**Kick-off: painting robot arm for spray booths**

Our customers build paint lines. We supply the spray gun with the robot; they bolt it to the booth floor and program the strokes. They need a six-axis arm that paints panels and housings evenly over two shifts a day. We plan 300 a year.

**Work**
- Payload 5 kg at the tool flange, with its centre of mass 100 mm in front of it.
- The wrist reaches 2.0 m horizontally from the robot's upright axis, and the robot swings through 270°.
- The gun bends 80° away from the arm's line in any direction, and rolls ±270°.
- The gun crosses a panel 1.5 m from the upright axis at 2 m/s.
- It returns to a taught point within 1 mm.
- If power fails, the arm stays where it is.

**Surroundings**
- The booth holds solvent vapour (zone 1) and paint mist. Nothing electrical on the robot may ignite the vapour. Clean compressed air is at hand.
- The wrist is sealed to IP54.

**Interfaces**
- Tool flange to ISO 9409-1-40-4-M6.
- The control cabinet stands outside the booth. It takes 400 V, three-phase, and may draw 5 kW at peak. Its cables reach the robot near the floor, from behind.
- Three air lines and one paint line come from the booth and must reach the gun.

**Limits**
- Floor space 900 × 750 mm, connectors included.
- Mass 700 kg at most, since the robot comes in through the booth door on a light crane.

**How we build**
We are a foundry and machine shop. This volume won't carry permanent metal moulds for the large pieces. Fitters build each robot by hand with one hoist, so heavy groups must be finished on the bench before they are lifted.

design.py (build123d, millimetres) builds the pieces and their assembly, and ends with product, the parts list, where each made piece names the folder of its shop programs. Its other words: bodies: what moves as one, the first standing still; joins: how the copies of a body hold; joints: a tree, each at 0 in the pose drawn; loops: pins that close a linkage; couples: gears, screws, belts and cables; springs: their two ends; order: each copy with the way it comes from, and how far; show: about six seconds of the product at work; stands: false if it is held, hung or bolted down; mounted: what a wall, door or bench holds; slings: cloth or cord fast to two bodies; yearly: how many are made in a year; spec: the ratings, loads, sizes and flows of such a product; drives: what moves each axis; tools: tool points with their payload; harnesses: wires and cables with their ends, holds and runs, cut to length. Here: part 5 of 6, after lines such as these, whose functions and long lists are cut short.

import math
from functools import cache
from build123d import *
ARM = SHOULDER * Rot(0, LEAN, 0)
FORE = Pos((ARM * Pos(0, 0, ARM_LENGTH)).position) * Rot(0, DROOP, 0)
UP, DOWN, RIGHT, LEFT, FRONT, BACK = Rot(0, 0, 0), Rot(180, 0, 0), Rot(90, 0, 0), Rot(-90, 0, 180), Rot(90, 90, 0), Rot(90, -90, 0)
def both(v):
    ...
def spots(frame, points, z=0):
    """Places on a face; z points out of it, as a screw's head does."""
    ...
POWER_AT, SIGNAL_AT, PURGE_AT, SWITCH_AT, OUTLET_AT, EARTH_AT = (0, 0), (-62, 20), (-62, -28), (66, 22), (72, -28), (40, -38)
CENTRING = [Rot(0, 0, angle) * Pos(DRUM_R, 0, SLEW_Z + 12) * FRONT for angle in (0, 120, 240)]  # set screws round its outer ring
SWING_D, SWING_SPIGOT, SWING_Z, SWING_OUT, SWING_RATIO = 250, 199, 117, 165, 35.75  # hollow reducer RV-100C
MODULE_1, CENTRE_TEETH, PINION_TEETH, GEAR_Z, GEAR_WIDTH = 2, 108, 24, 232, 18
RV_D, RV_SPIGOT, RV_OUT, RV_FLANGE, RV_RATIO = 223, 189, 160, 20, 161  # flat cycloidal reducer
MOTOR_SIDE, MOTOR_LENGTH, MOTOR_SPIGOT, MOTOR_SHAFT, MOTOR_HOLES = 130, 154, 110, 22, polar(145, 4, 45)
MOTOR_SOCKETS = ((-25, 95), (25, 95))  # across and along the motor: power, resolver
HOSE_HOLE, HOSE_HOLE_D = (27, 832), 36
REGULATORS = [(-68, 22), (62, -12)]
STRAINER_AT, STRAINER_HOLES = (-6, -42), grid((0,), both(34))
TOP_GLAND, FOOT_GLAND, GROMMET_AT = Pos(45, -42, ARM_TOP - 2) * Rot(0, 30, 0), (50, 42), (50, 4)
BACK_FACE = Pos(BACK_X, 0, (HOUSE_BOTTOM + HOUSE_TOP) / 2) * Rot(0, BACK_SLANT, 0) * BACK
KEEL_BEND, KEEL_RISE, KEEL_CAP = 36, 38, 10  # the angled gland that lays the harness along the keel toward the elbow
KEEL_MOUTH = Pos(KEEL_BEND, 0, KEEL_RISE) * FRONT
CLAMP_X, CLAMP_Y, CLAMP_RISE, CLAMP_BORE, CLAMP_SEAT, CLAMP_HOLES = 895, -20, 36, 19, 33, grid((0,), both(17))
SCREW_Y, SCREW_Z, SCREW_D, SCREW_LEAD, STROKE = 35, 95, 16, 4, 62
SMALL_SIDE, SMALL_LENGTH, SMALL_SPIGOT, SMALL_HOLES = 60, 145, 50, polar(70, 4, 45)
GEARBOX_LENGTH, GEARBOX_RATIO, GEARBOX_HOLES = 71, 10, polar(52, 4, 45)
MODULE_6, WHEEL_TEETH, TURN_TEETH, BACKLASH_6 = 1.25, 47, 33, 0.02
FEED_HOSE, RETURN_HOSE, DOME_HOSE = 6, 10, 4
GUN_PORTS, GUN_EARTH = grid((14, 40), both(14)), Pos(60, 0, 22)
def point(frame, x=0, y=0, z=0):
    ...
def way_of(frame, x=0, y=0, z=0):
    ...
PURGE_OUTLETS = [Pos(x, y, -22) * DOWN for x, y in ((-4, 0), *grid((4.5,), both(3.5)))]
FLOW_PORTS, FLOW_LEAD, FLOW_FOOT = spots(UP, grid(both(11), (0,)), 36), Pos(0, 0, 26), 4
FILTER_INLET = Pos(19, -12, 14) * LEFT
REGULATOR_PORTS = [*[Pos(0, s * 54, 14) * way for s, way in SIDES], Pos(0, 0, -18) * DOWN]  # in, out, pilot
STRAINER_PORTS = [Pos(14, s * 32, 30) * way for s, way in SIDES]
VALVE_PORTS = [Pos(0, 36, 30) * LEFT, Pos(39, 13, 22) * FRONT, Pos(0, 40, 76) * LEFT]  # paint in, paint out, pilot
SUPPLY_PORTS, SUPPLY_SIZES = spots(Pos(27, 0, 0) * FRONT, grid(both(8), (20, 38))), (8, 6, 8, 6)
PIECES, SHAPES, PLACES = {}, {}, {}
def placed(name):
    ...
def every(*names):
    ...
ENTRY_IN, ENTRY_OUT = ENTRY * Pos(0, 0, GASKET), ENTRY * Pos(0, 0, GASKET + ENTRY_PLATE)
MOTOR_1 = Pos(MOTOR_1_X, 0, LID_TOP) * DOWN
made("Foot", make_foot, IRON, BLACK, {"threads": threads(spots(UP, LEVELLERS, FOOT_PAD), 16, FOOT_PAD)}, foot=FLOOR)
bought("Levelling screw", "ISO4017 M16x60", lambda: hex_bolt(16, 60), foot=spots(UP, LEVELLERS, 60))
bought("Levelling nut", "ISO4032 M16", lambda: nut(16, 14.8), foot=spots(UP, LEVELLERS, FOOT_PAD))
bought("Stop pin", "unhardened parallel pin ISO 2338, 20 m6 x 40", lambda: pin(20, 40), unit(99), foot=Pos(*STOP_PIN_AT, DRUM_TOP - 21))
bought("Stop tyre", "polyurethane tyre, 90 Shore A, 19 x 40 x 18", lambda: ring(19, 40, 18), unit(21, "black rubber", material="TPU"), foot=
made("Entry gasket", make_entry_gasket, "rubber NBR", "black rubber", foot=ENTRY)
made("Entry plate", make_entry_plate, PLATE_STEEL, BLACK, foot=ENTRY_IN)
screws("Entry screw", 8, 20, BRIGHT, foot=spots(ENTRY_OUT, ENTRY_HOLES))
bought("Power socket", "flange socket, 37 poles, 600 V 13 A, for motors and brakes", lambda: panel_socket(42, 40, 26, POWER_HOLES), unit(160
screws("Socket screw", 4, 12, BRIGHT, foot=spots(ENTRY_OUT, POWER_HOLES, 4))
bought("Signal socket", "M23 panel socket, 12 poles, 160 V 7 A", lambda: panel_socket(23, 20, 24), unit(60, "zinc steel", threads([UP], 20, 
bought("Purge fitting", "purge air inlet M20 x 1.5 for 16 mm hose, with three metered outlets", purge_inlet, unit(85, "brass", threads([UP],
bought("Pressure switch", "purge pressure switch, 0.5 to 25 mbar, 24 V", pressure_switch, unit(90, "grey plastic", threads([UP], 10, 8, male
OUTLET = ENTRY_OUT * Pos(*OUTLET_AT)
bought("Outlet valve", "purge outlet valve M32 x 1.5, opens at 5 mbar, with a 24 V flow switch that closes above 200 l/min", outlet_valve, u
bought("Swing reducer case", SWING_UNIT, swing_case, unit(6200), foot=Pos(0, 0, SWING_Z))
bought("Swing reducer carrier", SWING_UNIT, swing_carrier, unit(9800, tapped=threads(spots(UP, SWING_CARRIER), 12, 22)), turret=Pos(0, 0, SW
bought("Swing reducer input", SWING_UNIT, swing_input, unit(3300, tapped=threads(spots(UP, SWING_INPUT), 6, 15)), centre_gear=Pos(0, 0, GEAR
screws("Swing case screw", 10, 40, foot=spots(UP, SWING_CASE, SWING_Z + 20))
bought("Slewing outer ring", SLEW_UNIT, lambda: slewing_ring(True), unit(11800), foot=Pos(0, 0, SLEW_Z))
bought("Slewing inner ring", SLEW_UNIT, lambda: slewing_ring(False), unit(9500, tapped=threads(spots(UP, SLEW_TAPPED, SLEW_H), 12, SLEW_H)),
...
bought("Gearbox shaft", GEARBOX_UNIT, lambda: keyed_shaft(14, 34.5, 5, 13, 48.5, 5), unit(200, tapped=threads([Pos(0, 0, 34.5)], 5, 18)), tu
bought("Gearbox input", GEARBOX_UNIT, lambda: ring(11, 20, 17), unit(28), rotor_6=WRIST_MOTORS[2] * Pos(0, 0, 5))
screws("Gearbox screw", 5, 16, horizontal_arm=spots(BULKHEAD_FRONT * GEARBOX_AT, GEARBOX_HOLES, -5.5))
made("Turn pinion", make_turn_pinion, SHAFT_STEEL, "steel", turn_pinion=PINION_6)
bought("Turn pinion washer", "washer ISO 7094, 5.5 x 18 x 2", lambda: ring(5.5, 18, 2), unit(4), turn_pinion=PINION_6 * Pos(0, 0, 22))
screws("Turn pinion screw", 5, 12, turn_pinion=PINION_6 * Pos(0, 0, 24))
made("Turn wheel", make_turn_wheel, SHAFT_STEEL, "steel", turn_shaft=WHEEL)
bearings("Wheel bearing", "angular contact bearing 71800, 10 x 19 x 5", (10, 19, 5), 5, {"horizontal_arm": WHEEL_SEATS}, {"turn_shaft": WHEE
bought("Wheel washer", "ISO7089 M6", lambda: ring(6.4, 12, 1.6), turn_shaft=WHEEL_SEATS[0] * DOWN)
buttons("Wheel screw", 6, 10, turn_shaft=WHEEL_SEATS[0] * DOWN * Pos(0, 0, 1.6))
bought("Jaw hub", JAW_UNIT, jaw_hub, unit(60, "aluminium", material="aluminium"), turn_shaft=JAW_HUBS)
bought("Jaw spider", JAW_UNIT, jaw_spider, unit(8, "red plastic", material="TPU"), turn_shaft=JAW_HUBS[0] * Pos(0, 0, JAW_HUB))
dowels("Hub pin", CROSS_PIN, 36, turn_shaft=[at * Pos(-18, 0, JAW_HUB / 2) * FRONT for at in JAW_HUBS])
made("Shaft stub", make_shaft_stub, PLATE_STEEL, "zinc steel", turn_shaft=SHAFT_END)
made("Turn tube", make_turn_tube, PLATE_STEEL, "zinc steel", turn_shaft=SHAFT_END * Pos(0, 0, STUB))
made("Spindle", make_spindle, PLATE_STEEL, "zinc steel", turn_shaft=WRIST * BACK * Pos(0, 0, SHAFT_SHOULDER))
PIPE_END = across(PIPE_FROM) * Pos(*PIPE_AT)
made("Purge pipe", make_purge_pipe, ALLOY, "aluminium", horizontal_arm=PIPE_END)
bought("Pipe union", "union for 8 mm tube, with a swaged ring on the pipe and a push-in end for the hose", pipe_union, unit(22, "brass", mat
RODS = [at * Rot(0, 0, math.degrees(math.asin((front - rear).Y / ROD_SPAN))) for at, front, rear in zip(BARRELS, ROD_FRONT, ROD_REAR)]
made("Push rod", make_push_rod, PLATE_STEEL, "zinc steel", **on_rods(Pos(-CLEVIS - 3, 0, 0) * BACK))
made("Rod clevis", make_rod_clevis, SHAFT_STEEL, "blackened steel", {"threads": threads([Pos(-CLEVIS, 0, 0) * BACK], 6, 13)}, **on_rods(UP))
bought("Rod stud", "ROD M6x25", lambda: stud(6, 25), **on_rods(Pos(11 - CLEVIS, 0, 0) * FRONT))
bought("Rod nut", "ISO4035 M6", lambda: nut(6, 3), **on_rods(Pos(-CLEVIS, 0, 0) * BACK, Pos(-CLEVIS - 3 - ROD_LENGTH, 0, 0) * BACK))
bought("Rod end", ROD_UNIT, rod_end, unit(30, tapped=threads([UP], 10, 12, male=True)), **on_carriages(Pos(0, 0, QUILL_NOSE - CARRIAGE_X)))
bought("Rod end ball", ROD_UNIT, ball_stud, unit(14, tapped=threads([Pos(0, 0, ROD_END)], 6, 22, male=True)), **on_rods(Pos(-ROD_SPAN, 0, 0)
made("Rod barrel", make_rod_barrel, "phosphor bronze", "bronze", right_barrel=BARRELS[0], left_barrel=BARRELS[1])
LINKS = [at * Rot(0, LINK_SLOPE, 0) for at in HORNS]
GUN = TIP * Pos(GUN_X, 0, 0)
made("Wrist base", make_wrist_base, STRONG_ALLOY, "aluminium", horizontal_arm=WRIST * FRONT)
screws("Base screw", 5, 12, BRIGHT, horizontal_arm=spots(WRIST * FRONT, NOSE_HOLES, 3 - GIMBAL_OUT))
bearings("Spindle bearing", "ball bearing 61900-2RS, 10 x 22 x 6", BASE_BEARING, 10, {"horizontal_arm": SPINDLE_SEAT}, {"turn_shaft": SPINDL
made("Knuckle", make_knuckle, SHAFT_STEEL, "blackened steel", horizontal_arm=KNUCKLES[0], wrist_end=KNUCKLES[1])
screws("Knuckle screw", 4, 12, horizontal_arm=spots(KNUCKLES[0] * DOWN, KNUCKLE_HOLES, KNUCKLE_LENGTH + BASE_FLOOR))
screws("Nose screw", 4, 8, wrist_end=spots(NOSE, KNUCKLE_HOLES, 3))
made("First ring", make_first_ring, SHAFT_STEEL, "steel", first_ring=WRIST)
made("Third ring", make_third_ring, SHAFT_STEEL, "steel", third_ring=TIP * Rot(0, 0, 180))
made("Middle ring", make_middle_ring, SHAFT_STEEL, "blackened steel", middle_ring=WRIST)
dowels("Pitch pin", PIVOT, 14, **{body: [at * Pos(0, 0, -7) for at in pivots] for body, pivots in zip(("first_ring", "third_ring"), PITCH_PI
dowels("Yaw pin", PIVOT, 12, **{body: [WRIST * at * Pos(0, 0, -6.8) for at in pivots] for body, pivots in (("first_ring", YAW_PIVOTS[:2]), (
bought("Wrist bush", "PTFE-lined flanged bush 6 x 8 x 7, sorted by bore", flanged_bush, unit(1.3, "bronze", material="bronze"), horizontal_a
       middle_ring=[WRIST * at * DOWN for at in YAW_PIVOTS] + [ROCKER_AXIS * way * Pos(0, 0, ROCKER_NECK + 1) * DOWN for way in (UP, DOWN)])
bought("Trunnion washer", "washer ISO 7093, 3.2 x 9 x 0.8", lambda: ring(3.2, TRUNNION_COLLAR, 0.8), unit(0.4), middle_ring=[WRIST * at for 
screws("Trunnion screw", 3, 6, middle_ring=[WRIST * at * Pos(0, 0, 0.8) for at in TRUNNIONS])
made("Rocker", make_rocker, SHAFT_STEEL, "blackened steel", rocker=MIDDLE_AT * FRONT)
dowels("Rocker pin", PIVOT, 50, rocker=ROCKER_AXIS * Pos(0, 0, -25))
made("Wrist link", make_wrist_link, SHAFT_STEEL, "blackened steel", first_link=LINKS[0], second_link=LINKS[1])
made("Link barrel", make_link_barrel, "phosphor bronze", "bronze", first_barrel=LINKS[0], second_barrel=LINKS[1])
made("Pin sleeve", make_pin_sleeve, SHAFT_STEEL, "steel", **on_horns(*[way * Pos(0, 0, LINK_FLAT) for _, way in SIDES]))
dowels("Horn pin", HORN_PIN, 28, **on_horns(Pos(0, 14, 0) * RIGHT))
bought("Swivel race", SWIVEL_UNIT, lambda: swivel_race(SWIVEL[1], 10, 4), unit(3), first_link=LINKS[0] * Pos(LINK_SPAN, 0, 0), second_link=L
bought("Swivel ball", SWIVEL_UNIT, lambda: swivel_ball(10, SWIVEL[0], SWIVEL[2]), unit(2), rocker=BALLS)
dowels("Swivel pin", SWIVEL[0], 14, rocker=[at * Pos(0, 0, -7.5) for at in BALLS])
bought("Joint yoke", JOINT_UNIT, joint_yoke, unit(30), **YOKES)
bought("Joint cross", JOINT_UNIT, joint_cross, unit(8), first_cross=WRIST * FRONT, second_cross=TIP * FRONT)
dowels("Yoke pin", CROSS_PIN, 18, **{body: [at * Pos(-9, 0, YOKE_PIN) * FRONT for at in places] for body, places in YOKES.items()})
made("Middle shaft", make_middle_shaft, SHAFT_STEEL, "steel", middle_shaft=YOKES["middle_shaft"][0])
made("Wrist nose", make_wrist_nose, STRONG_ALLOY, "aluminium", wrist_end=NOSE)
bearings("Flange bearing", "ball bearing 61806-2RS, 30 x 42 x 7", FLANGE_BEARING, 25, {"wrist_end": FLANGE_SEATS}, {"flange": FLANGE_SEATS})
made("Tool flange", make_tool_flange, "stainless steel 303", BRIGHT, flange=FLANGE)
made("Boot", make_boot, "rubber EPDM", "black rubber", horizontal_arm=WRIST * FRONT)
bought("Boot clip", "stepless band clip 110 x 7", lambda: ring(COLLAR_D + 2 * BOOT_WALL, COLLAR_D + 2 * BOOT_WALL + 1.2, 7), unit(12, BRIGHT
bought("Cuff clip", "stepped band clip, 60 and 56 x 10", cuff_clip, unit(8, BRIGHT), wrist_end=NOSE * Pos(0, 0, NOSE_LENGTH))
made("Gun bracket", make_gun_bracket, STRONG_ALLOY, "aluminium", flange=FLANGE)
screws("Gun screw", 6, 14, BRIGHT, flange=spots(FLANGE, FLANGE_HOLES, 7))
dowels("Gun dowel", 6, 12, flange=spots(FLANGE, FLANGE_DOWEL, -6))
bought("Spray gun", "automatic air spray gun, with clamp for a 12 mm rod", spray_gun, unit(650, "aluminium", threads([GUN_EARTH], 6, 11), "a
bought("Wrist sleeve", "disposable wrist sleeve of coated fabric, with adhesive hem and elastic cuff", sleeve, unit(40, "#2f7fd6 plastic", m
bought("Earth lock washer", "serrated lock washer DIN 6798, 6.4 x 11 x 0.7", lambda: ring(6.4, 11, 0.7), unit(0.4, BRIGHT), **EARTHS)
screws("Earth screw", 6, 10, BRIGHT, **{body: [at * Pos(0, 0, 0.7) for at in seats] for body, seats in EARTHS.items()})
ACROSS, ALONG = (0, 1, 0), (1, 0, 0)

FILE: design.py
COUPLES = [
    {"follows": "centre gear", "drive": "axis 1", "ratio": SWING_RATIO, "between": ["Swing reducer input-1", "Swing reducer carrier-1"], "unit": True},
    {"follows": "rotor 1", "drive": "centre gear", "ratio": -CENTRE_TEETH / PINION_TEETH, "between": ["Swing pinion-1", "Centre gear-1"]},
    {"follows": "rotor 2", "drive": "axis 2", "ratio": RV_RATIO, "between": ["Reducer input-1", "Reducer output-1"], "unit": True},
    {"follows": "rotor 3", "drive": "axis 3", "ratio": RV_RATIO, "between": ["Reducer input-2", "Reducer output-2"], "unit": True},
    {"follows": "axis 5, second half", "drive": "axis 5", "ratio": 1, "between": ["Third ring-1", "First ring-1"]},
    {"follows": "right screw", "drive": "right carriage", "ratio": -360 / SCREW_LEAD, "between": ["Ball screw-1", "Ball nut-1"], "unit": True},
    {"follows": "left screw", "drive": "left carriage", "ratio": -360 / SCREW_LEAD, "between": ["Ball screw-2", "Ball nut-2"], "unit": True},
    {"follows": "turn pinion", "drive": "axis 6", "ratio": -WHEEL_TEETH / TURN_TEETH, "between": ["Turn pinion-1", "Turn wheel-1"]},
    {"follows": "rotor 6", "drive": "turn pinion", "ratio": GEARBOX_RATIO, "between": ["Gearbox input-1", "Gearbox shaft-1"], "unit": True},
]
# Axes 1 and 2: 6.4 N m x 161 x 0.8, at 3000 rpm. The amplifiers hold the others under what their motors give: axis 3 for the link (19.5 kN at full reach), axis 6 for its universal joints,
# and the rods to 1800 N, of which axis 5 takes 1550 at its peak with the wrist fully bent. Axes 4 and 5 are rated at the first gimbal; both of their motors drive each, with the rods together or opposed
DRIVES = [
    *[{"joint": f"axis {k}", "by": [f"Main motor-{k}", f"Main rotor-{k}"], "rated": rated, "peak": peak, "speed": 112, "brake": True} for k, rated, peak in ((1, 820, 1640), (2, 820, 1640), (3, 570, 850))],
    {"joint": "axis 4", "by": ["Wrist motor-1", "Wrist rotor-1"], "rated": 40, "peak": 50, "speed": 180, "brake": True, "with": "axis 5"},
    {"joint": "axis 5", "by": ["Wrist motor-2", "Wrist rotor-2"], "rated": 40, "peak": 50, "speed": 180, "brake": True, "with": "axis 4"},
    {"joint": "axis 6", "by": ["Wrist motor-3", "Wrist rotor-3"], "rated": 8, "peak": 12, "speed": 700, "brake": True},
]


# ================================================================ what holds it together, and the order of assembly
def some(name, *numbers):
    return [f"{name}-{k}" for k in numbers]


def joined(kind, copies, holders):
    return [[copy, holders[k * len(holders) // len(copies)], kind] for k, copy in enumerate(copies)]


def seated(name, housings, shafts):
    return joined("press", every(f"{name} outer ring"), housings) + joined("press", every(f"{name} inner ring"), shafts)


# Screws are set with threadlocker. Bought bearings, bushes and dowels are drawn at their nominal sizes; a ring without interference is set with retaining compound
JOINS = [
    ["Stop pin-1", "Foot-1", "press"], ["Stop tyre-1", "Stop pin-1", "press"], ["Turret seal-1", "Slewing outer ring-1", "press"], *joined("press", every("Turret dowel"), ["Turret-1"]),
    ["Guard tube-1", "Gear lid-1", "glue"], ["Guard seal-1", "Centre gear-1", "press"], *joined("press", every("Edge bush"), ["Guard tube-1"]),
    *joined("press", every("Fork dowel"), ["Bridge-1", "Turret-1"]), *joined("press", every("Buffer", "Post buffer"), every("Buffer sleeve", "Buffer post")),
    ["Root bearing outer ring-1", "Bearing plate-1", "glue"], ["Root bearing inner ring-1", "Crank-1", "press"],
    *joined("press", every("Spring pin", "Pin collar"), ["Vertical arm-1"]), *joined("press", every("Strut bush"), every("Strut eye")), *joined("snap", every("Strut circlip"), every("Fork pin", "Spring stud")),
    *joined("weld", ["Lower eye-1", "Upper eye-1"], ["Link tube-1"]),  # MAG, all round
    *joined("press", every("Link bearing outer ring"), ["Lower eye-1", "Upper eye-1"]),
    *joined("press", every("Elbow bearing outer ring", "Elbow seal"), ["Rear housing-1"]),
    *joined("press", every("Joint dowel", "Tail dowel"), ["Rear housing-1"]),
    *joined("press", every("Guide bush"), every("Right carriage", "Left carriage")), *joined("clamp", every("Right carriage", "Left carriage"), every("Quill")), *joined("press", every("Quill bush"), ["Bulkhead-1"]),
    *seated("Thrust bearing", ["Motor block-1"], every("Ball screw")),
    ["Gearbox input-1", "Wrist rotor-3", "press"],  # held by the gearbox's own clamping hub
    *seated("Wheel bearing", ["Bulkhead-1"], ["Turn wheel-1"]),
    *joined("weld", every("Shaft stub", "Spindle"), ["Turn tube-1"]),  # TIG, all round
    *joined("press", every("Hub pin"), every("Jaw hub")), *joined("press", every("Hub pin"), every("Turn wheel", "Shaft stub")),
    ["Purge pipe-1", "Wrist base-1", "glue"], ["Pipe union-1", "Purge pipe-1", "crimp"],
    *joined("press", every("Pitch pin"), every("First ring", "Third ring")), *joined("press", every("Yaw pin"), every("First ring", "Third ring")),
    *joined("press", every("Wrist bush")[:4], every("Knuckle")), *joined("press", every("Wrist bush")[4:], ["Middle ring-1"]),
    *joined("press", every("Pin sleeve"), every("Knuckle")), *joined("press", every("Pin sleeve"), every("Horn pin")),
    *joined("press", every("Rocker pin", "Swivel pin"), ["Rocker-1"]), *joined("press", every("Swivel race"), every("Wrist link")),
    *joined("press", every("Yoke pin"), every("Joint yoke")), *joined("press", every("Yoke pin"), ["Spindle-1", "Middle shaft-1", "Middle shaft-1", "Tool flange-1"]),
    *seated("Spindle bearing", ["Wrist base-1"], ["Spindle-1"]), *seated("Flange bearing", ["Wrist nose-1"], ["Tool flange-1"]),
    ["Gun dowel-1", "Gun bracket-1", "press"], ["Spray gun-1", "Gun bracket-1", "clamp"],
    ["Boot clip-1", "Boot-1", "clamp"], ["Cuff clip-1", "Boot-1", "clamp"], ["Cuff clip-1", "Wrist nose-1", "clamp"], ["Boot-1", "Wrist base-1", "press"], ["Boot-1", "Wrist nose-1", "press"],
    ["Grommet-1", "Gland bracket-1", "press"],
    ["Wrist sleeve-1", "Front arm-1", "glue"], ["Wrist sleeve-1", "Spray gun-1", "press"],  # the hem is taped on, and the gun turns in the elastic cuff
]


def put(copies, way=None, travel=60, **more):
    return {"put": [copies] if isinstance(copies, str) else copies, **({"from": way, "travel": travel} if way is not None else {}), **more}


def group(name, *steps):
    return {"group": name, "steps": list(steps)}


def rings(name, *numbers):
    return [f"{name} {which} ring-{k}" for k in numbers for which in ("outer", "inner")]


def share(name, k, parts=2):
    """The k-th equal share of a piece's copies, from 1."""
    copies = every(name)
    return copies[(k - 1) * len(copies) // parts: k * len(copies) // parts]


X, Y, Z = Vector(1, 0, 0), Vector(0, 1, 0), Vector(0, 0, 1)
AHEAD, OVER, FORWARD, ALOFT = way_of(FORE, x=1), way_of(FORE, z=1), way_of(ARM, x=1), way_of(ARM, z=1)
OUTWARD = ((1, -Y), (2, Y))


def gimbal_steps(k, ring, outward):
    return [group(f"knuckle {k}", put(f"Knuckle-{k}"), put(f"Wrist bush-{2 * k - 1}", -Y), put(f"Wrist bush-{2 * k}", Y)), put(f"@knuckle {k}", outward),
            put(f"Pin sleeve-{2 * k - 1}", -Y), put(f"Pin sleeve-{2 * k}", Y), put(f"Horn pin-{k}", Y), put(ring, outward, 90),
            put(f"Pitch pin-{2 * k - 1}", -Y), put(f"Pitch pin-{2 * k}", Y), put(f"Yaw pin-{2 * k - 1}", OVER), put(f"Yaw pin-{2 * k}", -OVER)]


def buffer_steps(way, *numbers):
    return [put(some(name, *numbers), way) for name in ("Buffer sleeve", "Buffer", "Buffer screw")]


def strut_group(k, pipe, spring):
    """The spring is held short in a compressor while the lower eye is screwed on."""
    up = way_of(STRUTS[k - 1], z=1)
    return [group(f"strut rod {k}", put(f"Strut rod-{k}"), put(f"Strut piston-{k}", up)),
            group(f"strut {k}", put(pipe), put(f"Strut eye-{k + 2}", up), put(f"@strut rod {k}", -up, 170), put(f"Strut guide-{k}", -up, 140), put(spring, -up, 600), put(f"Strut eye-{k}", -up),
                  put(some("Strut bush", k, k + 2), Y))]


def earth_steps(k):
    return [put(f"{name}-{k}", way_of(PLACES[name][k - 1][1], z=1), 30) for name in ("Earth lock washer", "Earth screw")]


ORDER = [
    put("Foot-1"), put(every("Levelling nut"), Z), put(every("Levelling screw"), Z, 70), put("Stop pin-1", Z), put("Stop tyre-1", Z), *earth_steps(2), *earth_steps(3),
    put(every("Swing reducer case", "Swing reducer carrier", "Swing reducer input"), Z, 120), put(every("Swing case screw"), Z, 90),
    put(every("Slewing outer ring", "Slewing inner ring"), Z, 120), *[put(f"Centring screw-{k}", way_of(at, z=1), 70) for k, at in enumerate(CENTRING, 1)],
    put(every("Slewing screw"), Z), put("Turret seal-1", Z), put("Carrier shim-1", Z, 90),
    group("turret", put("Turret-1"), *[put(share("Turret dowel", k, 3), way) for k, way in enumerate((Z, -Y, Y), 1)], put("Fork dowel-2", Z), put("Chamber plug-1", X)),
    put("@turret", Z, 120), put(every("Turret screw", "Carrier screw"), Z, 120), put("Centre gear-1", Z), put([*every("Centre gear screw"), "Guard seal-1"], Z),
    group("bridge", put("Bridge-1"), put("Fork dowel-1", Z)),
    group("deck", put("Gear lid-1"), put("Guard tube-1", Z, 200), put(["Edge bush-1", "Chamber plug-2"], Z), put("Edge bush-2", -Z), put("@bridge", Z), put(every("Bridge foot screw"), -Z)),
    put("@deck", Z, 220), put(every("Lid screw"), Z, 260),
    group("swing motor", put(["Main motor-1", "Main rotor-1"]), put("Swing pinion-1", -Z), put("Pinion washer-1", -Z), put("Pinion screw-1", -Z)),
    put("@swing motor", Z, 300), put(share("Motor screw", 1, 3), Z, 240), put("Roof gasket-1", Z),
    put([*every("Spring fork"), "Roof lid-1"], Z), put([*every("Fork screw", "Roof screw"), "Crank buffer-1"], Z),
    # each strut's last pin goes in where the strut is longest: with the arm 6 degrees back, and with the crank's tail on its buffer
    *strut_group(1, "Arm strut tube-1", "Arm spring-1"), *strut_group(2, "Crank strut tube-1", "Crank spring-1"),
    *[put(f"@strut {k}", Z) for k in (1, 2)], put(every("Fork pin"), Y, 46), put(some("Strut circlip", 1, 2), -Y, 20),
    group("crank", put("Bearing plate-1"), put(rings("Root bearing", 1), Y), put("Crank-1", -Y), put("Spring stud-1", -Y), *buffer_steps(-Y, 5)),
    group("housing 1", put("Right housing-1"), *buffer_steps(Y, 1, 2)),
    group("housing 2", put("Left housing-1"), *buffer_steps(-Y, 3, 4), put("Buffer post-1", -Y), put("Post buffer-1", -Y), put("Post screw-1", -Y, 90), *earth_steps(4), *earth_steps(5)),
    *[step for (k, out), driven, bolts in zip(OUTWARD, ("Drive plate-1", "@crank"), ("Drive screw", "Crank screw")) for step in (
        group(f"shoulder motor {k}", put([f"Main motor-{k + 1}", f"Main rotor-{k + 1}"]), put(f"Reducer input-{k}", -out), put(f"Input screw-{k}", -out)),
        group(f"shoulder {k}", put(f"@housing {k}"), put([f"Reducer case-{k}", f"Reducer output-{k}"], out, 80), put(f"Reducer O-ring-{k}", out), put(f"Motor adapter-{k}", out),
              put(share("Reducer screw", k) + share("Reducer plug", k), out, 70), put([f"Motor O-ring-{k}", f"Purge nozzle-{k}", f"Cover stud-{k}"], out),
              put(f"@shoulder motor {k}", out, 80), put(share("Motor screw", k + 1, 3), out, 180), put(driven, -out), put(every(bolts), -out, 80)),
        put(f"@shoulder {k}", out, 200), put(share("Housing screw", k) + share("Bridge screw", k), out))],
    put(["Tie bar-2", "Strut circlip-3"], -Y, 20), put([*some("Tie bar", 3, 4), "Arm flow switch-1"], Y), put(every("Flow switch screw"), Y),
    group("vertical arm", put("Vertical arm-1"), put("Gland bracket-1", -ALOFT), put(every("Bracket screw"), -ALOFT), put("Arm plug-1", -Y), *buffer_steps(ALOFT, 6), *earth_steps(6)),
    put("@vertical arm", ALOFT, 360), *[put(share("Lap screw", k), out) for k, out in OUTWARD], put("Pin collar-1", -Y), put("Spring pin-1", Y, 240), put(every("Lifting eye"), Z),
    # the wrist with its shaft, rods and pipe, on the bench
    *[group(f"wrist link {k}", put(f"Wrist link-{k}"), put([f"Swivel race-{k}", f"Swivel ball-{k}"], way_of(at, z=1)), put(f"Link barrel-{k}", way_of(at, z=1))) for k, at in enumerate(LINKS, 1)],
    group("rocker", put("Rocker-1"), put("@wrist link 1", -AHEAD), put("Swivel pin-1", OVER), put("@wrist link 2", AHEAD), put("Swivel pin-2", -OVER)),
    group("gimbals", put("Middle ring-1"), put(some("Wrist bush", 5, 7, 9), -OVER, 20), put(some("Wrist bush", 6, 8, 10), OVER, 20), put("@rocker", AHEAD, 100), put("Rocker pin-1", OVER),
          *gimbal_steps(1, "First ring-1", -AHEAD), *gimbal_steps(2, "Third ring-1", AHEAD)),
    *[group(f"push rod {k}", put([f"Rod end-{k}", f"Rod end ball-{k}"]), put(f"Quill-{k}", -AHEAD), *[put(copy, way_of(at, x=1)) for copy in (f"Rod nut-{2 * k}", f"Push rod-{k}")]) for k, at in enumerate(RODS, 1)],
    *[group(f"clevis {k}", put(f"Rod clevis-{k}"), put(f"Rod stud-{k}", way_of(at, x=-1)), put(f"Rod barrel-{k}", way_of(at, z=1))) for k, at in enumerate(RODS, 1)],
    group("linkage", put("@gimbals"), *[put(copy, out) for k, out in OUTWARD for copy in (f"@clevis {k}", f"Trunnion washer-{k}", f"Trunnion screw-{k}")]),
    group("turn shaft", put("Turn tube-1"), put("Shaft stub-1", -AHEAD), put("Spindle-1", AHEAD), put("Jaw hub-2", -AHEAD), put("Hub pin-2", Y)),
    group("base", put("Wrist base-1"), put(rings("Spindle bearing", 1), AHEAD), put("@turn shaft", -AHEAD), put("Purge pipe-1", -AHEAD),
          put(["Joint yoke-1", "Joint cross-1", "Joint yoke-2"], AHEAD), put("Middle shaft-1", AHEAD), put(["Joint yoke-3", "Joint cross-2", "Joint yoke-4"], AHEAD),
          put("Yoke pin-1", Y, 30), put(some("Yoke pin", 2, 3), OVER)),
    # a slotted shim of 1 behind the flange presses on the outer rings as they go into the nose
    group("flange", put("Tool flange-1"), put(rings("Flange bearing", 2), -AHEAD), put(rings("Flange bearing", 1), -AHEAD)),
    group("wrist", put("@base"), put("@linkage", AHEAD, 180), put(every("Knuckle screw"), -AHEAD),
          *[put(copy, way_of(at, x=-1)) for k, at in enumerate(RODS, 1) for copy in (f"Rod nut-{2 * k - 1}", f"@push rod {k}")],
          put("Wrist nose-1", AHEAD), put(every("Nose screw"), AHEAD), put("@flange", AHEAD), put("Yoke pin-4", Y)),
    # the wrist drives, on the bench; they plug onto the quills and the turn shaft at the root of the front arm, which stands upright for this
    *[group(f"ball screw {k}", put([f"Ball screw-{k}", f"Ball nut-{k}"]), put(carriage, AHEAD, 100), put(share("Nut screw", k), -AHEAD), put(f"Guide bush-{k}", AHEAD))
      for k, carriage in enumerate(every("Right carriage", "Left carriage"), 1)],
    group("bulkhead", put("Bulkhead-1"), put(rings("Wheel bearing", 1), AHEAD), put(rings("Wheel bearing", 2), AHEAD), put(every("Quill bush"), AHEAD),
          put(every("Gearbox", "Gearbox shaft", "Gearbox input"), -AHEAD), put(every("Gearbox screw"), AHEAD), put("Turn wheel-1", AHEAD), put("Wheel washer-1", -AHEAD), put("Wheel screw-1", -AHEAD),
          put("Jaw hub-1", AHEAD), put("Hub pin-1", -OVER), put("Jaw spider-1", AHEAD),
          put("Turn pinion-1", AHEAD), put("Turn pinion washer-1", AHEAD), put("Turn pinion screw-1", AHEAD), put(["Wrist motor-3", "Wrist rotor-3"], -AHEAD), put(share("Wrist motor screw", 3, 3), -AHEAD, 160)),
    group("wrist drives", put("Motor block-1"), *[put(rings("Thrust bearing", k), AHEAD) for k in (1, 2, 3, 4)], put("Bearing retainer-1", AHEAD), put(every("Retainer screw"), AHEAD),
          put("@ball screw 1", AHEAD), put("@ball screw 2", AHEAD), put(every("Screw nut"), -AHEAD), put(every("Coupling"), -AHEAD), put(every("Guide rod"), AHEAD, 160), put(share("Guide screw", 1), -AHEAD, 70),
          *[step for k in (1, 2) for step in (put([f"Wrist motor-{k}", f"Wrist rotor-{k}"], -AHEAD), put(share("Wrist motor screw", k, 3), -AHEAD, 160))], put(every("Coupling screw"), -OVER),
          put("@bulkhead", AHEAD, 260), put(share("Guide screw", 2), AHEAD)),
    group("front arm", put("Front arm-1"), put("@wrist", AHEAD, 1220), put(every("Base screw"), AHEAD, 160), put("@wrist drives", -AHEAD, 340),
          *[step for k, out in OUTWARD for step in (put(share("Bulkhead screw", k), path=[-AHEAD * 24, out * 40]), put(f"Pinch screw-{k}", out))], put("Pipe union-1", -AHEAD), put("Grease plug-1", -Y), put(["Grease plug-2", "Nose plug-1"], Y)),
    group("horizontal arm", put("Rear housing-1"), put(every("Joint dowel"), AHEAD), *earth_steps(7),
          put(rings("Elbow bearing", 1), -Y), put("Elbow spacer-1", Y, 110), put(rings("Elbow bearing", 2), Y), *[put(f"Elbow seal-{k}", out) for k, out in OUTWARD],
          put(every("Tail dowel"), -OVER), put("Tail fork-1", -OVER), put(every("Tail screw"), -OVER),
          put("@front arm", AHEAD, 360), put(every("Joint screw"), AHEAD), put(every("Steady sleeve"), Y), put(every("Steady screw"), Y), put("Hatch-1", Y), put(every("Hatch screw"), Y),
          put(every("Housing plug", "Side plug"), -Y)),
    put("@horizontal arm", ALOFT, 200), *[put(f"Elbow bush-{k}", out) for k, out in OUTWARD],
    put("Elbow shaft-1", Y, 210), put("Elbow washer-1", -Y), put("Elbow screw-1", -Y), *[put(copies, out) for k, out in OUTWARD for copies in (f"Elbow cap-{k}", share("Cap screw", k))],
    group("link", put("Link tube-1"), put("Lower eye-1", -ALOFT), put("Upper eye-1", ALOFT), put(rings("Link bearing", 1), -Y), put(rings("Link bearing", 2), -Y),
          put(some("Link spacer", 1, 3), -Y), put(some("Link spacer", 2, 4), Y)),
    put("@link", -AHEAD, 100), put(every("Link pin"), -Y), put(every("Link screw"), -Y, 72), put("Link washer-1", Y), put("Link nut-1", Y),
    # boards, air controls and covers
    put(share("Standoff", 1), Y), put("Measuring board-1", Y), put(share("Board screw", 1), Y),
    # the arm's harness is drawn in with its plugs on, and the split glands are closed round it
    put("Gland-1", Z, 20), put("Gland-2", path=[-ALOFT * 13, FORWARD * 12, -ALOFT * 60 - Y * FOOT_GLAND[1], FORWARD * 120]), put("Gland nut-1", path=[ALOFT * 90, Y * 120]),
    put("Gland-3", path=[way_of(GLANDS["top"], z=1) * 50, FORWARD * 120]), put("Angled gland-1", way_of(KEEL_ENTRY, z=1), 20), put("Grommet-1", -ALOFT, 20),
    put("Arm lid-1", FORWARD), put(every("Arm lid screw"), FORWARD),
    group("air plate", put("Air plate-1"), put("Valve gasket-1", Y), *[put(valve, Y) for valve in every("Transducer", "Trigger valve")], put(share("Standoff", 2), Y),
          put(every("Valve screw"), Y, 80), put("Process board-1", Y), put(share("Board screw", 2), Y),
          put(every("Air fitting", "Silencer", "Port plug", "Air filter"), -Y), put("Filter screw-1", -Y)),
    put("Plate gasket-1", -Y), put("@air plate", -Y, 90), put(share("Plate screw", 1), -Y),
    group("entry plate", put("Entry plate-1"), put(every("Power socket", "Signal socket", "Purge fitting", "Outlet valve"), -X), put(every("Socket screw"), -X), put(["Pressure switch-1", "Tie bar-1"], X), *earth_steps(1)),
    put("Entry gasket-1", -X), put("@entry plate", -X, 130), put(every("Entry screw"), -X),
    group("paint plate", put("Paint plate-1"), put("Pilot fitting-1", -Y), put([*every("Air regulator", "Paint filter"), "Pilot fitting-2"], Y), put(every("Regulator screw", "Paint filter screw"), Y, 80)),
    put("Plate gasket-2", Y), put("@paint plate", Y), put(share("Plate screw", 2), Y),
    *[put(copies, way_of(FORE * BACK_FACE, z=1)) for copies in ("Back gasket-1", "Back lid-1", every("Back screw"))],
    *[step for k, out in OUTWARD for step in (put(f"Cover gasket-{k}", out, 220), put(share("Gasket limiter", k), out, 220), put(f"Side cover-{k}", out, 220),
                                              put([f"Cover nut-{k}", *share("Cover screw", k)], out, 140))],
    *[step for k, out in ((1, -X), (2, X)) for step in (put(f"End cover-{k}", out), put(share("End cover screw", k), out))],
    *[put(f"Slope screw-{k}", way_of(at, z=1), 20) for k, (_, at) in enumerate(PLACES["Slope screw"], 1)],
    # paint equipment
    put("Paint regulator-1", OVER), put(every("Paint regulator screw"), way_of(PAINT_VALVE, z=1), 100),
    *[put(copies, way_of(at, z=1)) for k, (at, clamp) in enumerate(zip(CLAMPS, every("Supply block", "Hose clamp")), 1) for copies in (clamp, share("Clamp screw", k, len(CLAMPS)))],
    put("Boot-1", AHEAD, 170), put("Boot clip-1", AHEAD, 170), put("Cuff clip-1", AHEAD),
    group("gun bracket", put("Gun bracket-1"), put("Gun dowel-1", -AHEAD)),
    put("@gun bracket", AHEAD), put(every("Gun screw"), AHEAD), put("Spray gun-1", AHEAD), *earth_steps(8), put("Wrist sleeve-1", in_place="tied"),
]

STROKES = [((-30, 14, -18, -2, 10, 0), 1), ((30, 14, -18, -2, -10, 0), 1.4), ((30, 26, 6, -2, -10, 0), 0.8), ((-30, 26, 6, -2, 10, 0), 1.4),
           ((0, 30, 24, -8, 0, -90), 0.8), ((0, 8, -28, 4, 0, -90), 1.4), ((0, 0, 0, 0, 0, 0), 1)]

# ================================================================ cables and hoses
# The cabinet stands apart, and everything ends at the two sockets of the entry plate.
# 400 V, three phases, from six servo amplifiers: motors 1 to 3 draw 4.3 A (8.6 at peak) and motors 4 to 6 1.3 A at most, all over 0.75 mm2; power socket, six poles a motor.
# The main harness has loose cores, which bear the twist of axis 1, and stays in the purged rooms. The arm's harness plugs into it under the left dome.
# It crosses shoulder and elbow in the open: every cable there has an earthed screen, so that a chafed core trips its amplifier's earth fault guard, and the brakes have cables of their own.
# The amplifiers limit each motor's current and trip on its I2t. An earth wire bonds entry plate, foot, turret and both arms, and another one the gun.
# 24 V for the brakes, from the brake relay behind the motor contactors: 0.8 A (motors 1 to 3) and 0.3 A (4 to 6), with the motors' leads.
# 24 V, 0.3 A for the electronics, with the RS-485 bus: signal socket, measuring board (5 V converter, cell), process board (5 V converter).
# Resolvers 1 to 6: measuring board J3 to J8. Transducers (4 to 20 mA) and trigger valve (24 V, 85 mA): process board J2.
# Purge air: a hose and the pipe blow 60 l/min through the arm's flow switch into the boot; the air comes back through the horizontal arm, an open hose across the elbow, the vertical arm's room
# and an open hose across the shoulder. With 200 l/min from the domes' nozzles it goes on through turret, guard tube and foot to the only outlet.
# Both flow switches and the pressure switch lie in the cabinet's stop chain, with the stop buttons: a leak or a kink drops the contactors and closes the brakes.
# The three switches also work a purge relay, which cuts the boards' 24 V and all lines of their bus.
# Contactors and relay pull in again only after five minutes of flow: at the switches' limits that is 7.8 changes of all 128 litres, 6.8 of the arms' 33, and 5.9 of a dome.
def socket(on, by, frame, **more):
    return {"on": on, "by": by, "at": frame.position, "out": way_of(frame, z=1), "row": way_of(frame, x=1), **more}


def grip(by, frame, along=(0, 0, 1)):
    return {"by": by, "at": frame.position, "along": way_of(frame, *along)}


def tie(k, beside, reach):
    return {"tie": f"Tie bar-{k}", "at": point(BARS[k - 1], z=reach) + Z * beside, "along": way_of(BARS[k - 1], z=1)}


WRIST_AMPS = (1.3, 0.3)


def motor_cores(k, amps, brake):
    cores = zip(("U", "V", "W", "PE", "BRAKE+", "BRAKE-"), ("black", "brown", "grey", "green-yellow", "red", "blue"), (amps, amps, amps, 0, brake, brake))
    return [[net if net == "PE" else f"{net}{k}", str(6 * k - 6 + n), str(n), colour, load] for n, (net, colour, load) in enumerate(cores, 1)]


def motor_wires(k):
    end, loads = (f"m{k}", (4.3, 0.8)) if k < 4 else (f"x{k}", WRIST_AMPS)
    return [[net, f"power.{pole}", f"{end}.{n}", f"0.75 mm2 {colour} flex 600 V", load] for net, pole, n, colour, load in motor_cores(k, *loads)]


def motor_cables(k):
    """Both screens go to the earth pin at each end."""
    cores = [[net, n, n, "screen" if net == "PE" else colour, load] for net, _, n, colour, load in motor_cores(k, *WRIST_AMPS)]
    return [{"kind": kind, "d": d, "from": f"x{k}", "to": f"m{k}", "cores": own} for kind, d, own in (("3x0.75 screened robot cable 600 V", 6.2, cores[:4]), ("2x0.25 screened robot cable", 4.7, cores[3:]))]


def ring_end(name, k, out):
    at = PLACES[name][k - 1][1]
    return {"on": f"{name}-{k}", "by": "ring M6", "at": at.position, "out": out, "row": way_of(at, z=1)}


def earth_wire(start, end, size=1.5):
    return ["PE", start, end, f"{size} mm2 green-yellow flex"]


def resolver_cable(k):
    cores = zip(("EXC", "GND", f"SIN{k}_P", f"SIN{k}_N", f"COS{k}_P", f"COS{k}_N", "SCREEN"), ("white", "brown", "green", "yellow", "grey", "pink", "screen"))
    return {"kind": "6x0.14 screened robot cable", "d": 5, "from": f"j{k}", "to": f"r{k}", "cores": [[net, str(n), str(n), colour, 0.03] for n, (net, colour) in enumerate(cores, 1)]}


def bus_cable(start, end):
    cores = zip(("+24V", "GND", "BUS_A", "BUS_B", "SCREEN"), ("red", "blue", "white", "green", "screen"), (0.3, 0.3, 0.02, 0.02, 0))
    return {"kind": "4x0.14 screened robot cable", "from": start, "to": end, "cores": [[net, str(n), str(n), colour, load] for n, (net, colour, load) in enumerate(cores, 1)]}


def hose(kind, d, start, end):
    return {"kind": kind, "d": d, "from": start, "to": end}


MAIN_SOCKETS = [[at * Pos(x, -MOTOR_SIDE / 2 - 14, -z) * RIGHT for x, z in MOTOR_SOCKETS] for at in (MOTOR_1, *MOTORS)]
WRIST_SOCKETS = [[at * Pos(x, 0, -SMALL_LENGTH - 10) * DOWN for x in both(14)] for at in WRIST_MOTORS]


def power_end(k):
    return socket(f"Main motor-{k}", "M23 6", MAIN_SOCKETS[k - 1][0], keyed="coded insert") if k < 4 else socket(f"Wrist motor-{k - 3}", "M17 6", WRIST_SOCKETS[k - 4][0], keyed="coded insert")


def resolver_ends(k):
    motor, at = (f"Main motor-{k}", MAIN_SOCKETS[k - 1]) if k < 4 else (f"Wrist motor-{k - 3}", WRIST_SOCKETS[k - 4])
    return {f"j{k}": {"board": "Measuring board-1", "ref": f"J{k + 2}", "keyed": "numbered sleeve"}, f"r{k}": socket(motor, "M12 8", at[1], keyed="numbered sleeve")}


RISER = [(-170, 0, 56), (-80, 0, 38), (-25, 0, 55), (0, 0, 110), (0, 0, 280)]  # along the foot's floor, and up through the guard tube


def inline_plugs(out, other):
    """The wrist motors' plug pairs under the left dome."""
    return {f"x{k}": {"by": "Mini-Fit 2x3", "body": "turret", "at": (130, 178 + 16 * (k - 4), 400), "out": out, "row": X, "mates": f"{other}.x{k}", "keyed": "coded housing"} for k in (4, 5, 6)}


MAIN_HARNESS = {
    "name": "Main", "after": "@entry plate",
    "ends": {"power": socket("Entry plate-1", "M40 37", ENTRY_IN * Pos(*POWER_AT, -8) * DOWN, drawn="Power socket-1"),
             "signal": socket("Entry plate-1", "M23 12", ENTRY_IN * Pos(*SIGNAL_AT, -8) * DOWN, drawn="Signal socket-1"),
             "plate earth": {**ring_end("Earth screw", 1, Z), "after": "Earth screw-1"}, "foot earth": ring_end("Earth screw", 2, X), "turret earth": ring_end("Earth screw", 4, -X),
             **{f"purge {k}": socket("Purge fitting-1", "fitting", ENTRY_OUT * Pos(*PURGE_AT) * port, after="Purge fitting-1") for k, port in enumerate(PURGE_OUTLETS)},
             **{f"dome {k}": socket(f"Purge nozzle-{k}", "fitting", at * Pos(0, 0, 16)) for k, at in enumerate(NOZZLES, 1)},
             "arm air": socket("Arm flow switch-1", "fitting", FLOW_SWITCH * FLOW_PORTS[1]), "arm flow": socket("Arm flow switch-1", "lead", FLOW_SWITCH * FLOW_LEAD),
             "flow": socket("Outlet valve-1", "lead", OUTLET * Pos(0, 0, -22) * DOWN), "switch": socket("Pressure switch-1", "lead", ENTRY_IN * Pos(*SWITCH_AT, -44) * DOWN),
             "bus in": {"board": "Measuring board-1", "ref": "J1"}, **{f"m{k}": power_end(k) for k in (1, 2, 3)}, **inline_plugs(-Z, "Arm")},
    "holds": {"entry": tie(1, 18, 90), "right": tie(2, 10, 50), "left": tie(3, 17, 25)},
    "runs": [["power", 91, "entry"], ["signal", 125, "entry"], ["plate earth", 135, "entry"], ["foot earth", 130, "entry"], ["signal", 180, (-300, 0, 135), "switch"], ["signal", 230, (-295, 0, 130), "flow"],
             *[[f"purge {k}", 115, "entry"] for k in range(3)],
             ["entry", 760, *RISER, (5, 50, 380), (20, 130, 350), "left"], {"via": ["left", 510, (35, 220, 345), (62, 180, 365), (45, 70, 350), (35, -90, 345), "right"], "cover": "ties"},
             {"via": ["right", 215, "m2"], "cover": "braid"},
             {"via": ["left", 240, (70, 245, 350), "m1"], "cover": "braid"}, {"via": ["left", 235, "m3"], "cover": "braid"}, ["left", 225, (-40, 245, 330), "bus in"], ["left", 90, "turret earth"],
             *[["left", 170, f"x{k}"] for k in (4, 5, 6)], *[["left", 320, (-50, 255, 400), end] for end in ("arm air", "arm flow")],
             *[[side, 570, (90, s * 215, 400), (135, s * 190, 560), (125, s * 195, 710), f"dome {k}"] for k, (s, side) in enumerate(((-1, "right"), (1, "left")), 1)]],
    "wires": [*[wire for k in range(1, 7) for wire in motor_wires(k)], earth_wire("power.37", "plate earth.1"), *[earth_wire("plate earth.1", f"{name} earth.1") for name in ("foot", "turret")],
              ["PURGE1", "signal.6", "switch.1", "AWG22 orange", 0.05], ["PURGE2", "signal.7", "switch.2", "AWG22 violet", 0.05],
              ["FLOW1", "signal.8", "flow.1", "AWG22 white", 0.05], ["FLOW2", "signal.9", "flow.2", "AWG22 grey", 0.05],
              ["FLOW3", "signal.10", "arm flow.1", "AWG22 white flex", 0.05], ["FLOW4", "signal.11", "arm flow.2", "AWG22 grey flex", 0.05]],
    "cables": [bus_cable("signal", "bus in"), hose("black PU hose", FEED_HOSE, "purge 0", "arm air"), *[hose("black PU hose", DOME_HOSE, f"purge {k}", f"dome {k}") for k in (1, 2)]],
}
KEEL_LOOP = [point(FORE, -70, -25, 50), point(FORE, -45, 10, 45), point(FORE, -80, 35, 35)]

ARM_HARNESS = {
    "name": "Arm", "after": "Measuring board-1",
    "ends": {**inline_plugs(Z, "Main"), **{f"m{k}": power_end(k) for k in (4, 5, 6)}, **resolver_ends(4), **resolver_ends(5), **resolver_ends(6),
             **{f"{name} earth": ring_end("Earth screw", k, out) for name, k, out in (("turret", 5, -X), ("arm", 6, FORWARD), ("housing", 7, Y))},
             "air": socket("Arm flow switch-1", "fitting", FLOW_SWITCH * FLOW_PORTS[0]), "pipe": socket("Pipe union-1", "fitting", PIPE_END * Pos(0, 0, -19) * DOWN),
             **{f"{name} vent": socket(f"Gland-{k}", "fitting", at * Pos(9.5, 0, -12), after=f"Gland-{k}") for k, (name, at) in enumerate(GLANDS.items(), 1)},
             "keel vent": socket("Angled gland-1", "fitting", KEEL_ENTRY * KEEL_MOUTH * Pos(0, 0, -28), after="Angled gland-1"),
             "bus out": {"board": "Measuring board-1", "ref": "J2"}, "process": {"board": "Process board-1", "ref": "J1"}},
    "holds": {"lintel": tie(4, -17, 25), **{name: grip(f"Gland-{k}", at * Pos(0, 0, 22)) for k, (name, at) in enumerate(GLANDS.items(), 1)}, "foot": grip("Grommet-1", GROMMET * Pos(0, 0, -3)),
              "mouth": grip("Angled gland-1", KEEL_ENTRY * KEEL_MOUTH * Pos(0, 0, KEEL_CAP - 2)), "keel": {"at": point(KEEL_ENTRY, z=-8), "along": way_of(KEEL_ENTRY, z=1)}},
    "runs": [*[["lintel", 215, (-40, 240, z), end] for end, z in (("j4", 420), ("j5", 428), ("j6", 436), ("bus out", 446))],
             *[["lintel", 200, f"x{k}"] for k in (4, 5, 6)], ["lintel", 190, "air"], ["lintel", 175, "turret earth"], {"via": ["lintel", 250, (25, 70, 425), "deck"], "cover": "ties"},
             {"via": ["deck", 335, (45, -5, 650), "foot", 350, "floor"], "cover": "braid"}, {"via": ["floor", 305, "top"], "cover": "ties"}, *[[name, 35, f"{name} vent"] for name in GLANDS],
             ["floor", 220, point(ARM, 55, 0, 645), "process"], ["floor", 240, "arm earth"],
             ["top", 320, point(ARM, 94, -42, 885), point(ARM, 60, -38, 937), point(ARM, -25, -35, 941), "mouth"], ["mouth", 73, point(KEEL_ENTRY, 11, 0, 27), "keel"], ["mouth", 36, "keel vent"],
             *[["keel", length, *KEEL_LOOP, point(FORE, -140, at.position.Y * 0.5 + 15, 68), end] for end, length, at in zip(("m4", "r4", "m5"), (350, 335, 325), WRIST_SOCKETS[0] + WRIST_SOCKETS[1])],
             ["keel", 175, point(FORE, -104, -26, 52), point(FORE, -138, 15, 85), "r5"],
             *[["keel", 250, point(FORE, -75, -10, 70), point(FORE, -80, 0, 125), end] for end in ("m6", "r6", "pipe")], ["keel", 195, point(FORE, -100, -20, 70), "housing earth"]],
    "wires": [earth_wire("turret earth.1", "arm earth.1"), earth_wire("arm earth.1", "housing earth.1")],
    "cables": [*[cable for k in (4, 5, 6) for cable in motor_cables(k)], *map(resolver_cable, (4, 5, 6)), bus_cable("bus out", "process"), hose("black PU hose", FEED_HOSE, "air", "pipe"),
               *[hose("black PU hose", RETURN_HOSE, *ends) for ends in (("keel vent", "top vent"), ("floor vent", "deck vent"))]],
}
RESOLVER_WAYS = [[(-60, 225, 360), (110, 225, 400)], [(-50, 215, 375), (-5, 140, 405), (-5, -140, 405), (-20, -250, 430)], [(-70, 250, 395)]]
RESOLVER_HARNESSES = [{"name": f"Resolver {k}", "after": "@entry plate", "ends": resolver_ends(k), "runs": [[f"j{k}", length, *way, f"r{k}"]], "cables": [resolver_cable(k)]}
                      for k, (length, way) in enumerate(zip((395, 690, 265), RESOLVER_WAYS), 1)]
VALVE_HARNESS = {
    "name": "Valves", "after": "Process board-1",
    "ends": {"board": {"board": "Process board-1", "ref": "J2"},
             **{f"v{k}": socket(copy, "lead", at * Pos(-18, 0, 34) * BACK) for k, (copy, at) in enumerate(zip(every("Transducer", "Trigger valve"), VALVES), 1)}},
    "runs": [["board", length, f"v{k}"] for k, length in enumerate((150, 135, 130, 130), 1)],
    "wires": [wire for k in range(1, 5) for wire in (["V24", f"board.{2 * k - 1}", f"v{k}.1", "AWG24 red", 0.09], [f"LOOP{k}", f"board.{2 * k}", f"v{k}.2", "AWG24 black", 0.09])],
}
REGULATOR_ENDS = [[socket(f"Air regulator-{k}", "fitting", at * port) for port in REGULATOR_PORTS] for k, at in enumerate(spots(PAINT_PLATE, REGULATORS), 1)]

def fitting_end(name, k):
    return socket(f"{name}-{k}", "fitting", PLACES[name][k - 1][1] * Pos(0, 0, 16))


PILOT_HOSES = [{"name": f"Pilot air {k}", "after": "@air plate", "ends": {"a": socket(f"Transducer-{k}", "fitting", VALVES[k - 1] * Pos(-26, 8, 53) * BACK), "b": end},
                "runs": [["a", length, point(ARM, x, -25, z), point(ARM, x, 35, z), "b"]], "cables": [hose("blue PU hose", 4, "a", "b")]}
               for k, (end, length, x, z) in enumerate(((REGULATOR_ENDS[1][2], 245, 12, 640), (REGULATOR_ENDS[0][2], 255, 40, 680), (fitting_end("Pilot fitting", 1), 225, 15, 705)), 1)]
FILTER_HOSE = {"name": "Filtered air", "ends": {"a": socket("Air filter-1", "fitting", FILTER * Pos(0, 42, 14) * LEFT), "b": fitting_end("Air fitting", 2)},
               "runs": [["a", 125, "b"]], "cables": [hose("blue PU hose", 6, "a", "b")]}
HOLE = [point(ARM, HOSE_HOLE[0], y, HOSE_HOLE[1]) for y in (-112, -80, 80, 116)]
STRAINER_ENDS = [socket("Paint filter-1", "fitting", PAINT_PLATE * Pos(*STRAINER_AT) * port) for port in STRAINER_PORTS]
SUPPLIES = [("Fan air", "light blue PU hose", 8, REGULATOR_ENDS[1][0], [265]), ("Paint", "white PFA hose", 6, STRAINER_ENDS[0], [250]), ("Atomising air", "light blue PU hose", 8, REGULATOR_ENDS[0][0], [305]),
            ("Control air", "blue PU hose", 6, socket("Air filter-1", "fitting", FILTER * FILTER_INLET),
             [950, point(ARM, 40, 200, 620), point(ARM, 35, 190, 790), *[p + X * 7 for p in HOLE[::-1]], point(ARM, 55, -150, 790)])]
SUPPLY_HOSES = [{"name": f"{name} supply", "after": "Spray gun-1", "ends": {"a": socket("Supply block-1", "fitting", CLAMPS[0] * port), "b": end}, "runs": [["a", *way, "b"]], "cables": [hose(kind, d, "a", "b")]}
                for port, (name, kind, d, end, way) in zip(SUPPLY_PORTS, SUPPLIES)]
GUN_LINES = ("atomising", "fan", "trigger", "paint")
PAINT_HOSES = {
    "name": "Paint and air", "after": "Earth screw-8",
    "ends": {"atomising out": REGULATOR_ENDS[0][1], "fan out": REGULATOR_ENDS[1][1], "paint out": STRAINER_ENDS[1], "trigger out": fitting_end("Air fitting", 1), "pilot out": fitting_end("Pilot fitting", 2),
             **{f"regulator {way}": socket("Paint regulator-1", "fitting", PAINT_VALVE * port) for way, port in zip(("in", "out", "pilot"), VALVE_PORTS)},
             **{f"gun {name}": socket("Spray gun-1", "fitting", at) for name, at in zip(GUN_LINES, spots(GUN, GUN_PORTS, 34))},
             "gun earth": ring_end("Earth screw", 8, -AHEAD), "regulator earth": ring_end("Paint regulator screw", 2, AHEAD)},
    "holds": {f"c{k}": grip(f"Hose clamp-{k}", at * Pos(0, 0, CLAMP_RISE), ALONG) for k, at in enumerate(CLAMPS[1:], 1)},
    "runs": [["atomising out", 165, "c1"], ["fan out", 135, "c1"], ["paint out", 195, "c1"], ["pilot out", 150, "c1"], ["trigger out", 495, point(ARM, -25, -165, 775), *[p - X * 7 for p in HOLE], "c1"],
             {"via": ["c1", 620, point(FORE, -150, 140, -20), point(FORE, -200, 120, 150), "c2"], "cover": "black spiral"},
             ["c2", 140, "regulator in"], ["c2", 145, "regulator pilot"], ["c2", 375, point(FORE, 40, 30, 250), "c3"], ["regulator out", 235, "c3"], ["regulator earth", 240, "c3"],
             {"via": ["c3", 624, point(FORE, 480, -25, 236), "c4"], "cover": "ties"},
             *[["c4", length, point(FORE, 1170, -15, 222), point(FORE, 1300, -10, high - 70), point(FORE, reach - 90, -5, high), point(FORE, reach, 0, high - 90), f"gun {name}"]
               for name, (length, reach, high) in zip((*GUN_LINES, "earth"), ((830, 1494, 386), (820, 1500, 380), (820, 1518, 372), (835, 1528, 378), (905, 1485, 395)))]],
    "wires": [earth_wire("regulator earth.1", "gun earth.1", 0.75)],
    "cables": [hose("light blue PU hose", 8, "atomising out", "gun atomising"), hose("light blue PU hose", 8, "fan out", "gun fan"),
               hose("white PFA hose", 6, "paint out", "regulator in"), hose("white PFA hose", 6, "regulator out", "gun paint"),
               hose("white PU hose", 6, "trigger out", "gun trigger"), hose("blue PU hose", 4, "pilot out", "regulator pilot")],
}
HARNESSES = [MAIN_HARNESS, ARM_HARNESS, *RESOLVER_HARNESSES, VALVE_HARNESS, *PILOT_HOSES, FILTER_HOSE, *SUPPLY_HOSES, PAINT_HOSES]

if __name__ == "__main__":
    assembly = Compound(children=[
        *placed("Foot"),  # Foot
        *placed("Levelling screw"),  # Levelling screw
        *placed("Levelling nut"),  # Levelling nut
        *placed("Stop pin"),  # Stop pin
        *placed("Stop tyre"),  # Stop tyre
        *placed("Entry gasket"),  # Entry gasket
        *placed("Entry plate"),  # Entry plate
        *placed("Entry screw"),  # Entry screw
        *placed("Power socket"),  # Power socket
        *placed("Socket screw"),  # Socket screw
        *placed("Signal socket"),  # Signal socket
        *placed("Purge fitting"),  # Purge fitting
        *placed("Pressure switch"),  # Pressure switch
        *placed("Outlet valve"),  # Outlet valve
        *placed("Swing reducer case"),  # Swing reducer case
        *placed("Swing reducer carrier"),  # Swing reducer carrier
        *placed("Swing reducer input"),  # Swing reducer input
        *placed("Swing case screw"),  # Swing case screw
        *placed("Slewing outer ring"),  # Slewing outer ring
        *placed("Slewing inner ring"),  # Slewing inner ring
        *placed("Slewing screw"),  # Slewing screw
        *placed("Centring screw"),  # Centring screw
        *placed("Turret seal"),  # Turret seal
        *placed("Carrier shim"),  # Carrier shim
        *placed("Turret"),  # Turret
        *placed("Turret screw"),  # Turret screw
        *placed("Carrier screw"),  # Carrier screw
        *placed("Turret dowel"),  # Turret dowel
        *placed("Chamber plug"),  # Chamber plug
        *placed("Centre gear"),  # Centre gear
        *placed("Centre gear screw"),  # Centre gear screw
        *placed("Guard seal"),  # Guard seal
        *placed("Gear lid"),  # Gear lid
        *placed("Lid screw"),  # Lid screw
        *placed("Guard tube"),  # Guard tube
        *placed("Edge bush"),  # Edge bush
        *placed("Swing pinion"),  # Swing pinion
        *placed("Pinion washer"),  # Pinion washer
        *placed("Pinion screw"),  # Pinion screw
        *placed("Bridge"),  # Bridge
        *placed("Bridge foot screw"),  # Bridge foot screw
        *placed("Roof gasket"),  # Roof gasket
        *placed("Roof lid"),  # Roof lid
        *placed("Roof screw"),  # Roof screw
        *placed("Crank buffer"),  # Crank buffer
        *placed("Right housing"),  # Right housing
        *placed("Left housing"),  # Left housing
        *placed("Housing screw"),  # Housing screw
        *placed("Bridge screw"),  # Bridge screw
        *placed("Buffer sleeve"),  # Buffer sleeve
        *placed("Buffer"),  # Buffer
        *placed("Buffer screw"),  # Buffer screw
        *placed("Buffer post"),  # Buffer post
        *placed("Post buffer"),  # Post buffer
        *placed("Post screw"),  # Post screw
        *placed("Reducer case"),  # Reducer case
        *placed("Reducer output"),  # Reducer output
        *placed("Reducer input"),  # Reducer input
        *placed("Motor adapter"),  # Motor adapter
        *placed("Reducer O-ring"),  # Reducer O-ring
        *placed("Motor O-ring"),  # Motor O-ring
        *placed("Reducer plug"),  # Reducer plug
        *placed("Reducer screw"),  # Reducer screw
        *placed("Main motor"),  # Main motor
        *placed("Main rotor"),  # Main rotor
        *placed("Input screw"),  # Input screw
        *placed("Motor screw"),  # Motor screw
        *placed("Cover gasket"),  # Cover gasket
        *placed("Gasket limiter"),  # Gasket limiter
        *placed("Side cover"),  # Side cover
        *placed("Cover stud"),  # Cover stud
        *placed("Cover nut"),  # Cover nut
        *placed("Cover screw"),  # Cover screw
        *placed("Purge nozzle"),  # Purge nozzle
        *placed("End cover"),  # End cover
        *placed("End cover screw"),  # End cover screw
        *placed("Slope screw"),  # Slope screw
        *placed("Lifting eye"),  # Lifting eye
        *placed("Arm flow switch"),  # Arm flow switch
        *placed("Flow switch screw"),  # Flow switch screw
        *placed("Tie bar"),  # Tie bar
        *placed("Measuring board"),  # Measuring board
        *placed("Drive plate"),  # Drive plate
        *placed("Drive screw"),  # Drive screw
        *placed("Bearing plate"),  # Bearing plate
        *placed("Root bearing outer ring"),  # Root bearing outer ring
        *placed("Root bearing inner ring"),  # Root bearing inner ring
        *placed("Crank"),  # Crank
        *placed("Crank screw"),  # Crank screw
        *placed("Spring stud"),  # Spring stud
        *placed("Spring pin"),  # Spring pin
        *placed("Pin collar"),  # Pin collar
        *placed("Spring fork"),  # Spring fork
        *placed("Fork screw"),  # Fork screw
        *placed("Fork dowel"),  # Fork dowel
        *placed("Fork pin"),  # Fork pin
        *placed("Strut circlip"),  # Strut circlip
        *placed("Strut eye"),  # Strut eye
        *placed("Strut bush"),  # Strut bush
        *placed("Strut rod"),  # Strut rod
        *placed("Strut piston"),  # Strut piston
        *placed("Strut guide"),  # Strut guide
        *placed("Arm strut tube"),  # Arm strut tube
        *placed("Crank strut tube"),  # Crank strut tube
        *placed("Arm spring"),  # Arm spring
        *placed("Crank spring"),  # Crank spring
        *placed("Link tube"),  # Link tube
        *placed("Lower eye"),  # Lower eye
        *placed("Upper eye"),  # Upper eye
        *placed("Link bearing outer ring"),  # Link bearing outer ring
        *placed("Link bearing inner ring"),  # Link bearing inner ring
        *placed("Link pin"),  # Link pin
        *placed("Link spacer"),  # Link spacer
        *placed("Link screw"),  # Link screw
        *placed("Link washer"),  # Link washer
        *placed("Link nut"),  # Link nut
        *placed("Vertical arm"),  # Vertical arm
        *placed("Lap screw"),  # Lap screw
        *placed("Arm lid"),  # Arm lid
        *placed("Arm lid screw"),  # Arm lid screw
        *placed("Arm plug"),  # Arm plug
        *placed("Gland bracket"),  # Gland bracket
        *placed("Bracket screw"),  # Bracket screw
        *placed("Gland"),  # Gland
        *placed("Angled gland"),  # Angled gland
        *placed("Gland nut"),  # Gland nut
        *placed("Grommet"),  # Grommet
        *placed("Plate gasket"),  # Plate gasket
        *placed("Air plate"),  # Air plate
        *placed("Paint plate"),  # Paint plate
        *placed("Plate screw"),  # Plate screw
        *placed("Valve gasket"),  # Valve gasket
        *placed("Transducer"),  # Transducer
        *placed("Trigger valve"),  # Trigger valve
        *placed("Valve screw"),  # Valve screw
        *placed("Air fitting"),  # Air fitting
        *placed("Pilot fitting"),  # Pilot fitting
        *placed("Silencer"),  # Silencer
        *placed("Port plug"),  # Port plug
        *placed("Air filter"),  # Air filter
        *placed("Filter screw"),  # Filter screw
        *placed("Process board"),  # Process board
        *placed("Standoff"),  # Standoff
        *placed("Board screw"),  # Board screw
        *placed("Air regulator"),  # Air regulator
        *placed("Regulator screw"),  # Regulator screw
        *placed("Paint filter"),  # Paint filter
        *placed("Paint filter screw"),  # Paint filter screw
        *placed("Elbow seal"),  # Elbow seal
        *placed("Elbow bearing outer ring"),  # Elbow bearing outer ring
        *placed("Elbow bearing inner ring"),  # Elbow bearing inner ring
        *placed("Elbow spacer"),  # Elbow spacer
        *placed("Elbow bush"),  # Elbow bush
        *placed("Elbow shaft"),  # Elbow shaft
        *placed("Elbow washer"),  # Elbow washer
        *placed("Elbow screw"),  # Elbow screw
        *placed("Elbow cap"),  # Elbow cap
        *placed("Cap screw"),  # Cap screw
        *placed("Rear housing"),  # Rear housing
        *placed("Tail fork"),  # Tail fork
        *placed("Tail screw"),  # Tail screw
        *placed("Tail dowel"),  # Tail dowel
        *placed("Back gasket"),  # Back gasket
        *placed("Back lid"),  # Back lid
        *placed("Back screw"),  # Back screw
        *placed("Hatch"),  # Hatch
        *placed("Hatch screw"),  # Hatch screw
        *placed("Steady sleeve"),  # Steady sleeve
        *placed("Steady screw"),  # Steady screw
        *placed("Housing plug"),  # Housing plug
        *placed("Side plug"),  # Side plug
        *placed("Front arm"),  # Front arm
        *placed("Joint screw"),  # Joint screw
        *placed("Joint dowel"),  # Joint dowel
        *placed("Grease plug"),  # Grease plug
        *placed("Nose plug"),  # Nose plug
        *placed("Paint regulator"),  # Paint regulator
        *placed("Paint regulator screw"),  # Paint regulator screw
        *placed("Supply block"),  # Supply block
        *placed("Hose clamp"),  # Hose clamp
        *placed("Clamp screw"),  # Clamp screw
        *placed("Motor block"),  # Motor block
        *placed("Bearing retainer"),  # Bearing retainer
        *placed("Retainer screw"),  # Retainer screw
        *placed("Bulkhead"),  # Bulkhead
        *placed("Bulkhead screw"),  # Bulkhead screw
        *placed("Guide rod"),  # Guide rod
        *placed("Guide screw"),  # Guide screw
        *placed("Wrist motor"),  # Wrist motor
        *placed("Wrist rotor"),  # Wrist rotor
        *placed("Wrist motor screw"),  # Wrist motor screw
        *placed("Coupling"),  # Coupling
        *placed("Coupling screw"),  # Coupling screw
        *placed("Ball screw"),  # Ball screw
        *placed("Screw nut"),  # Screw nut
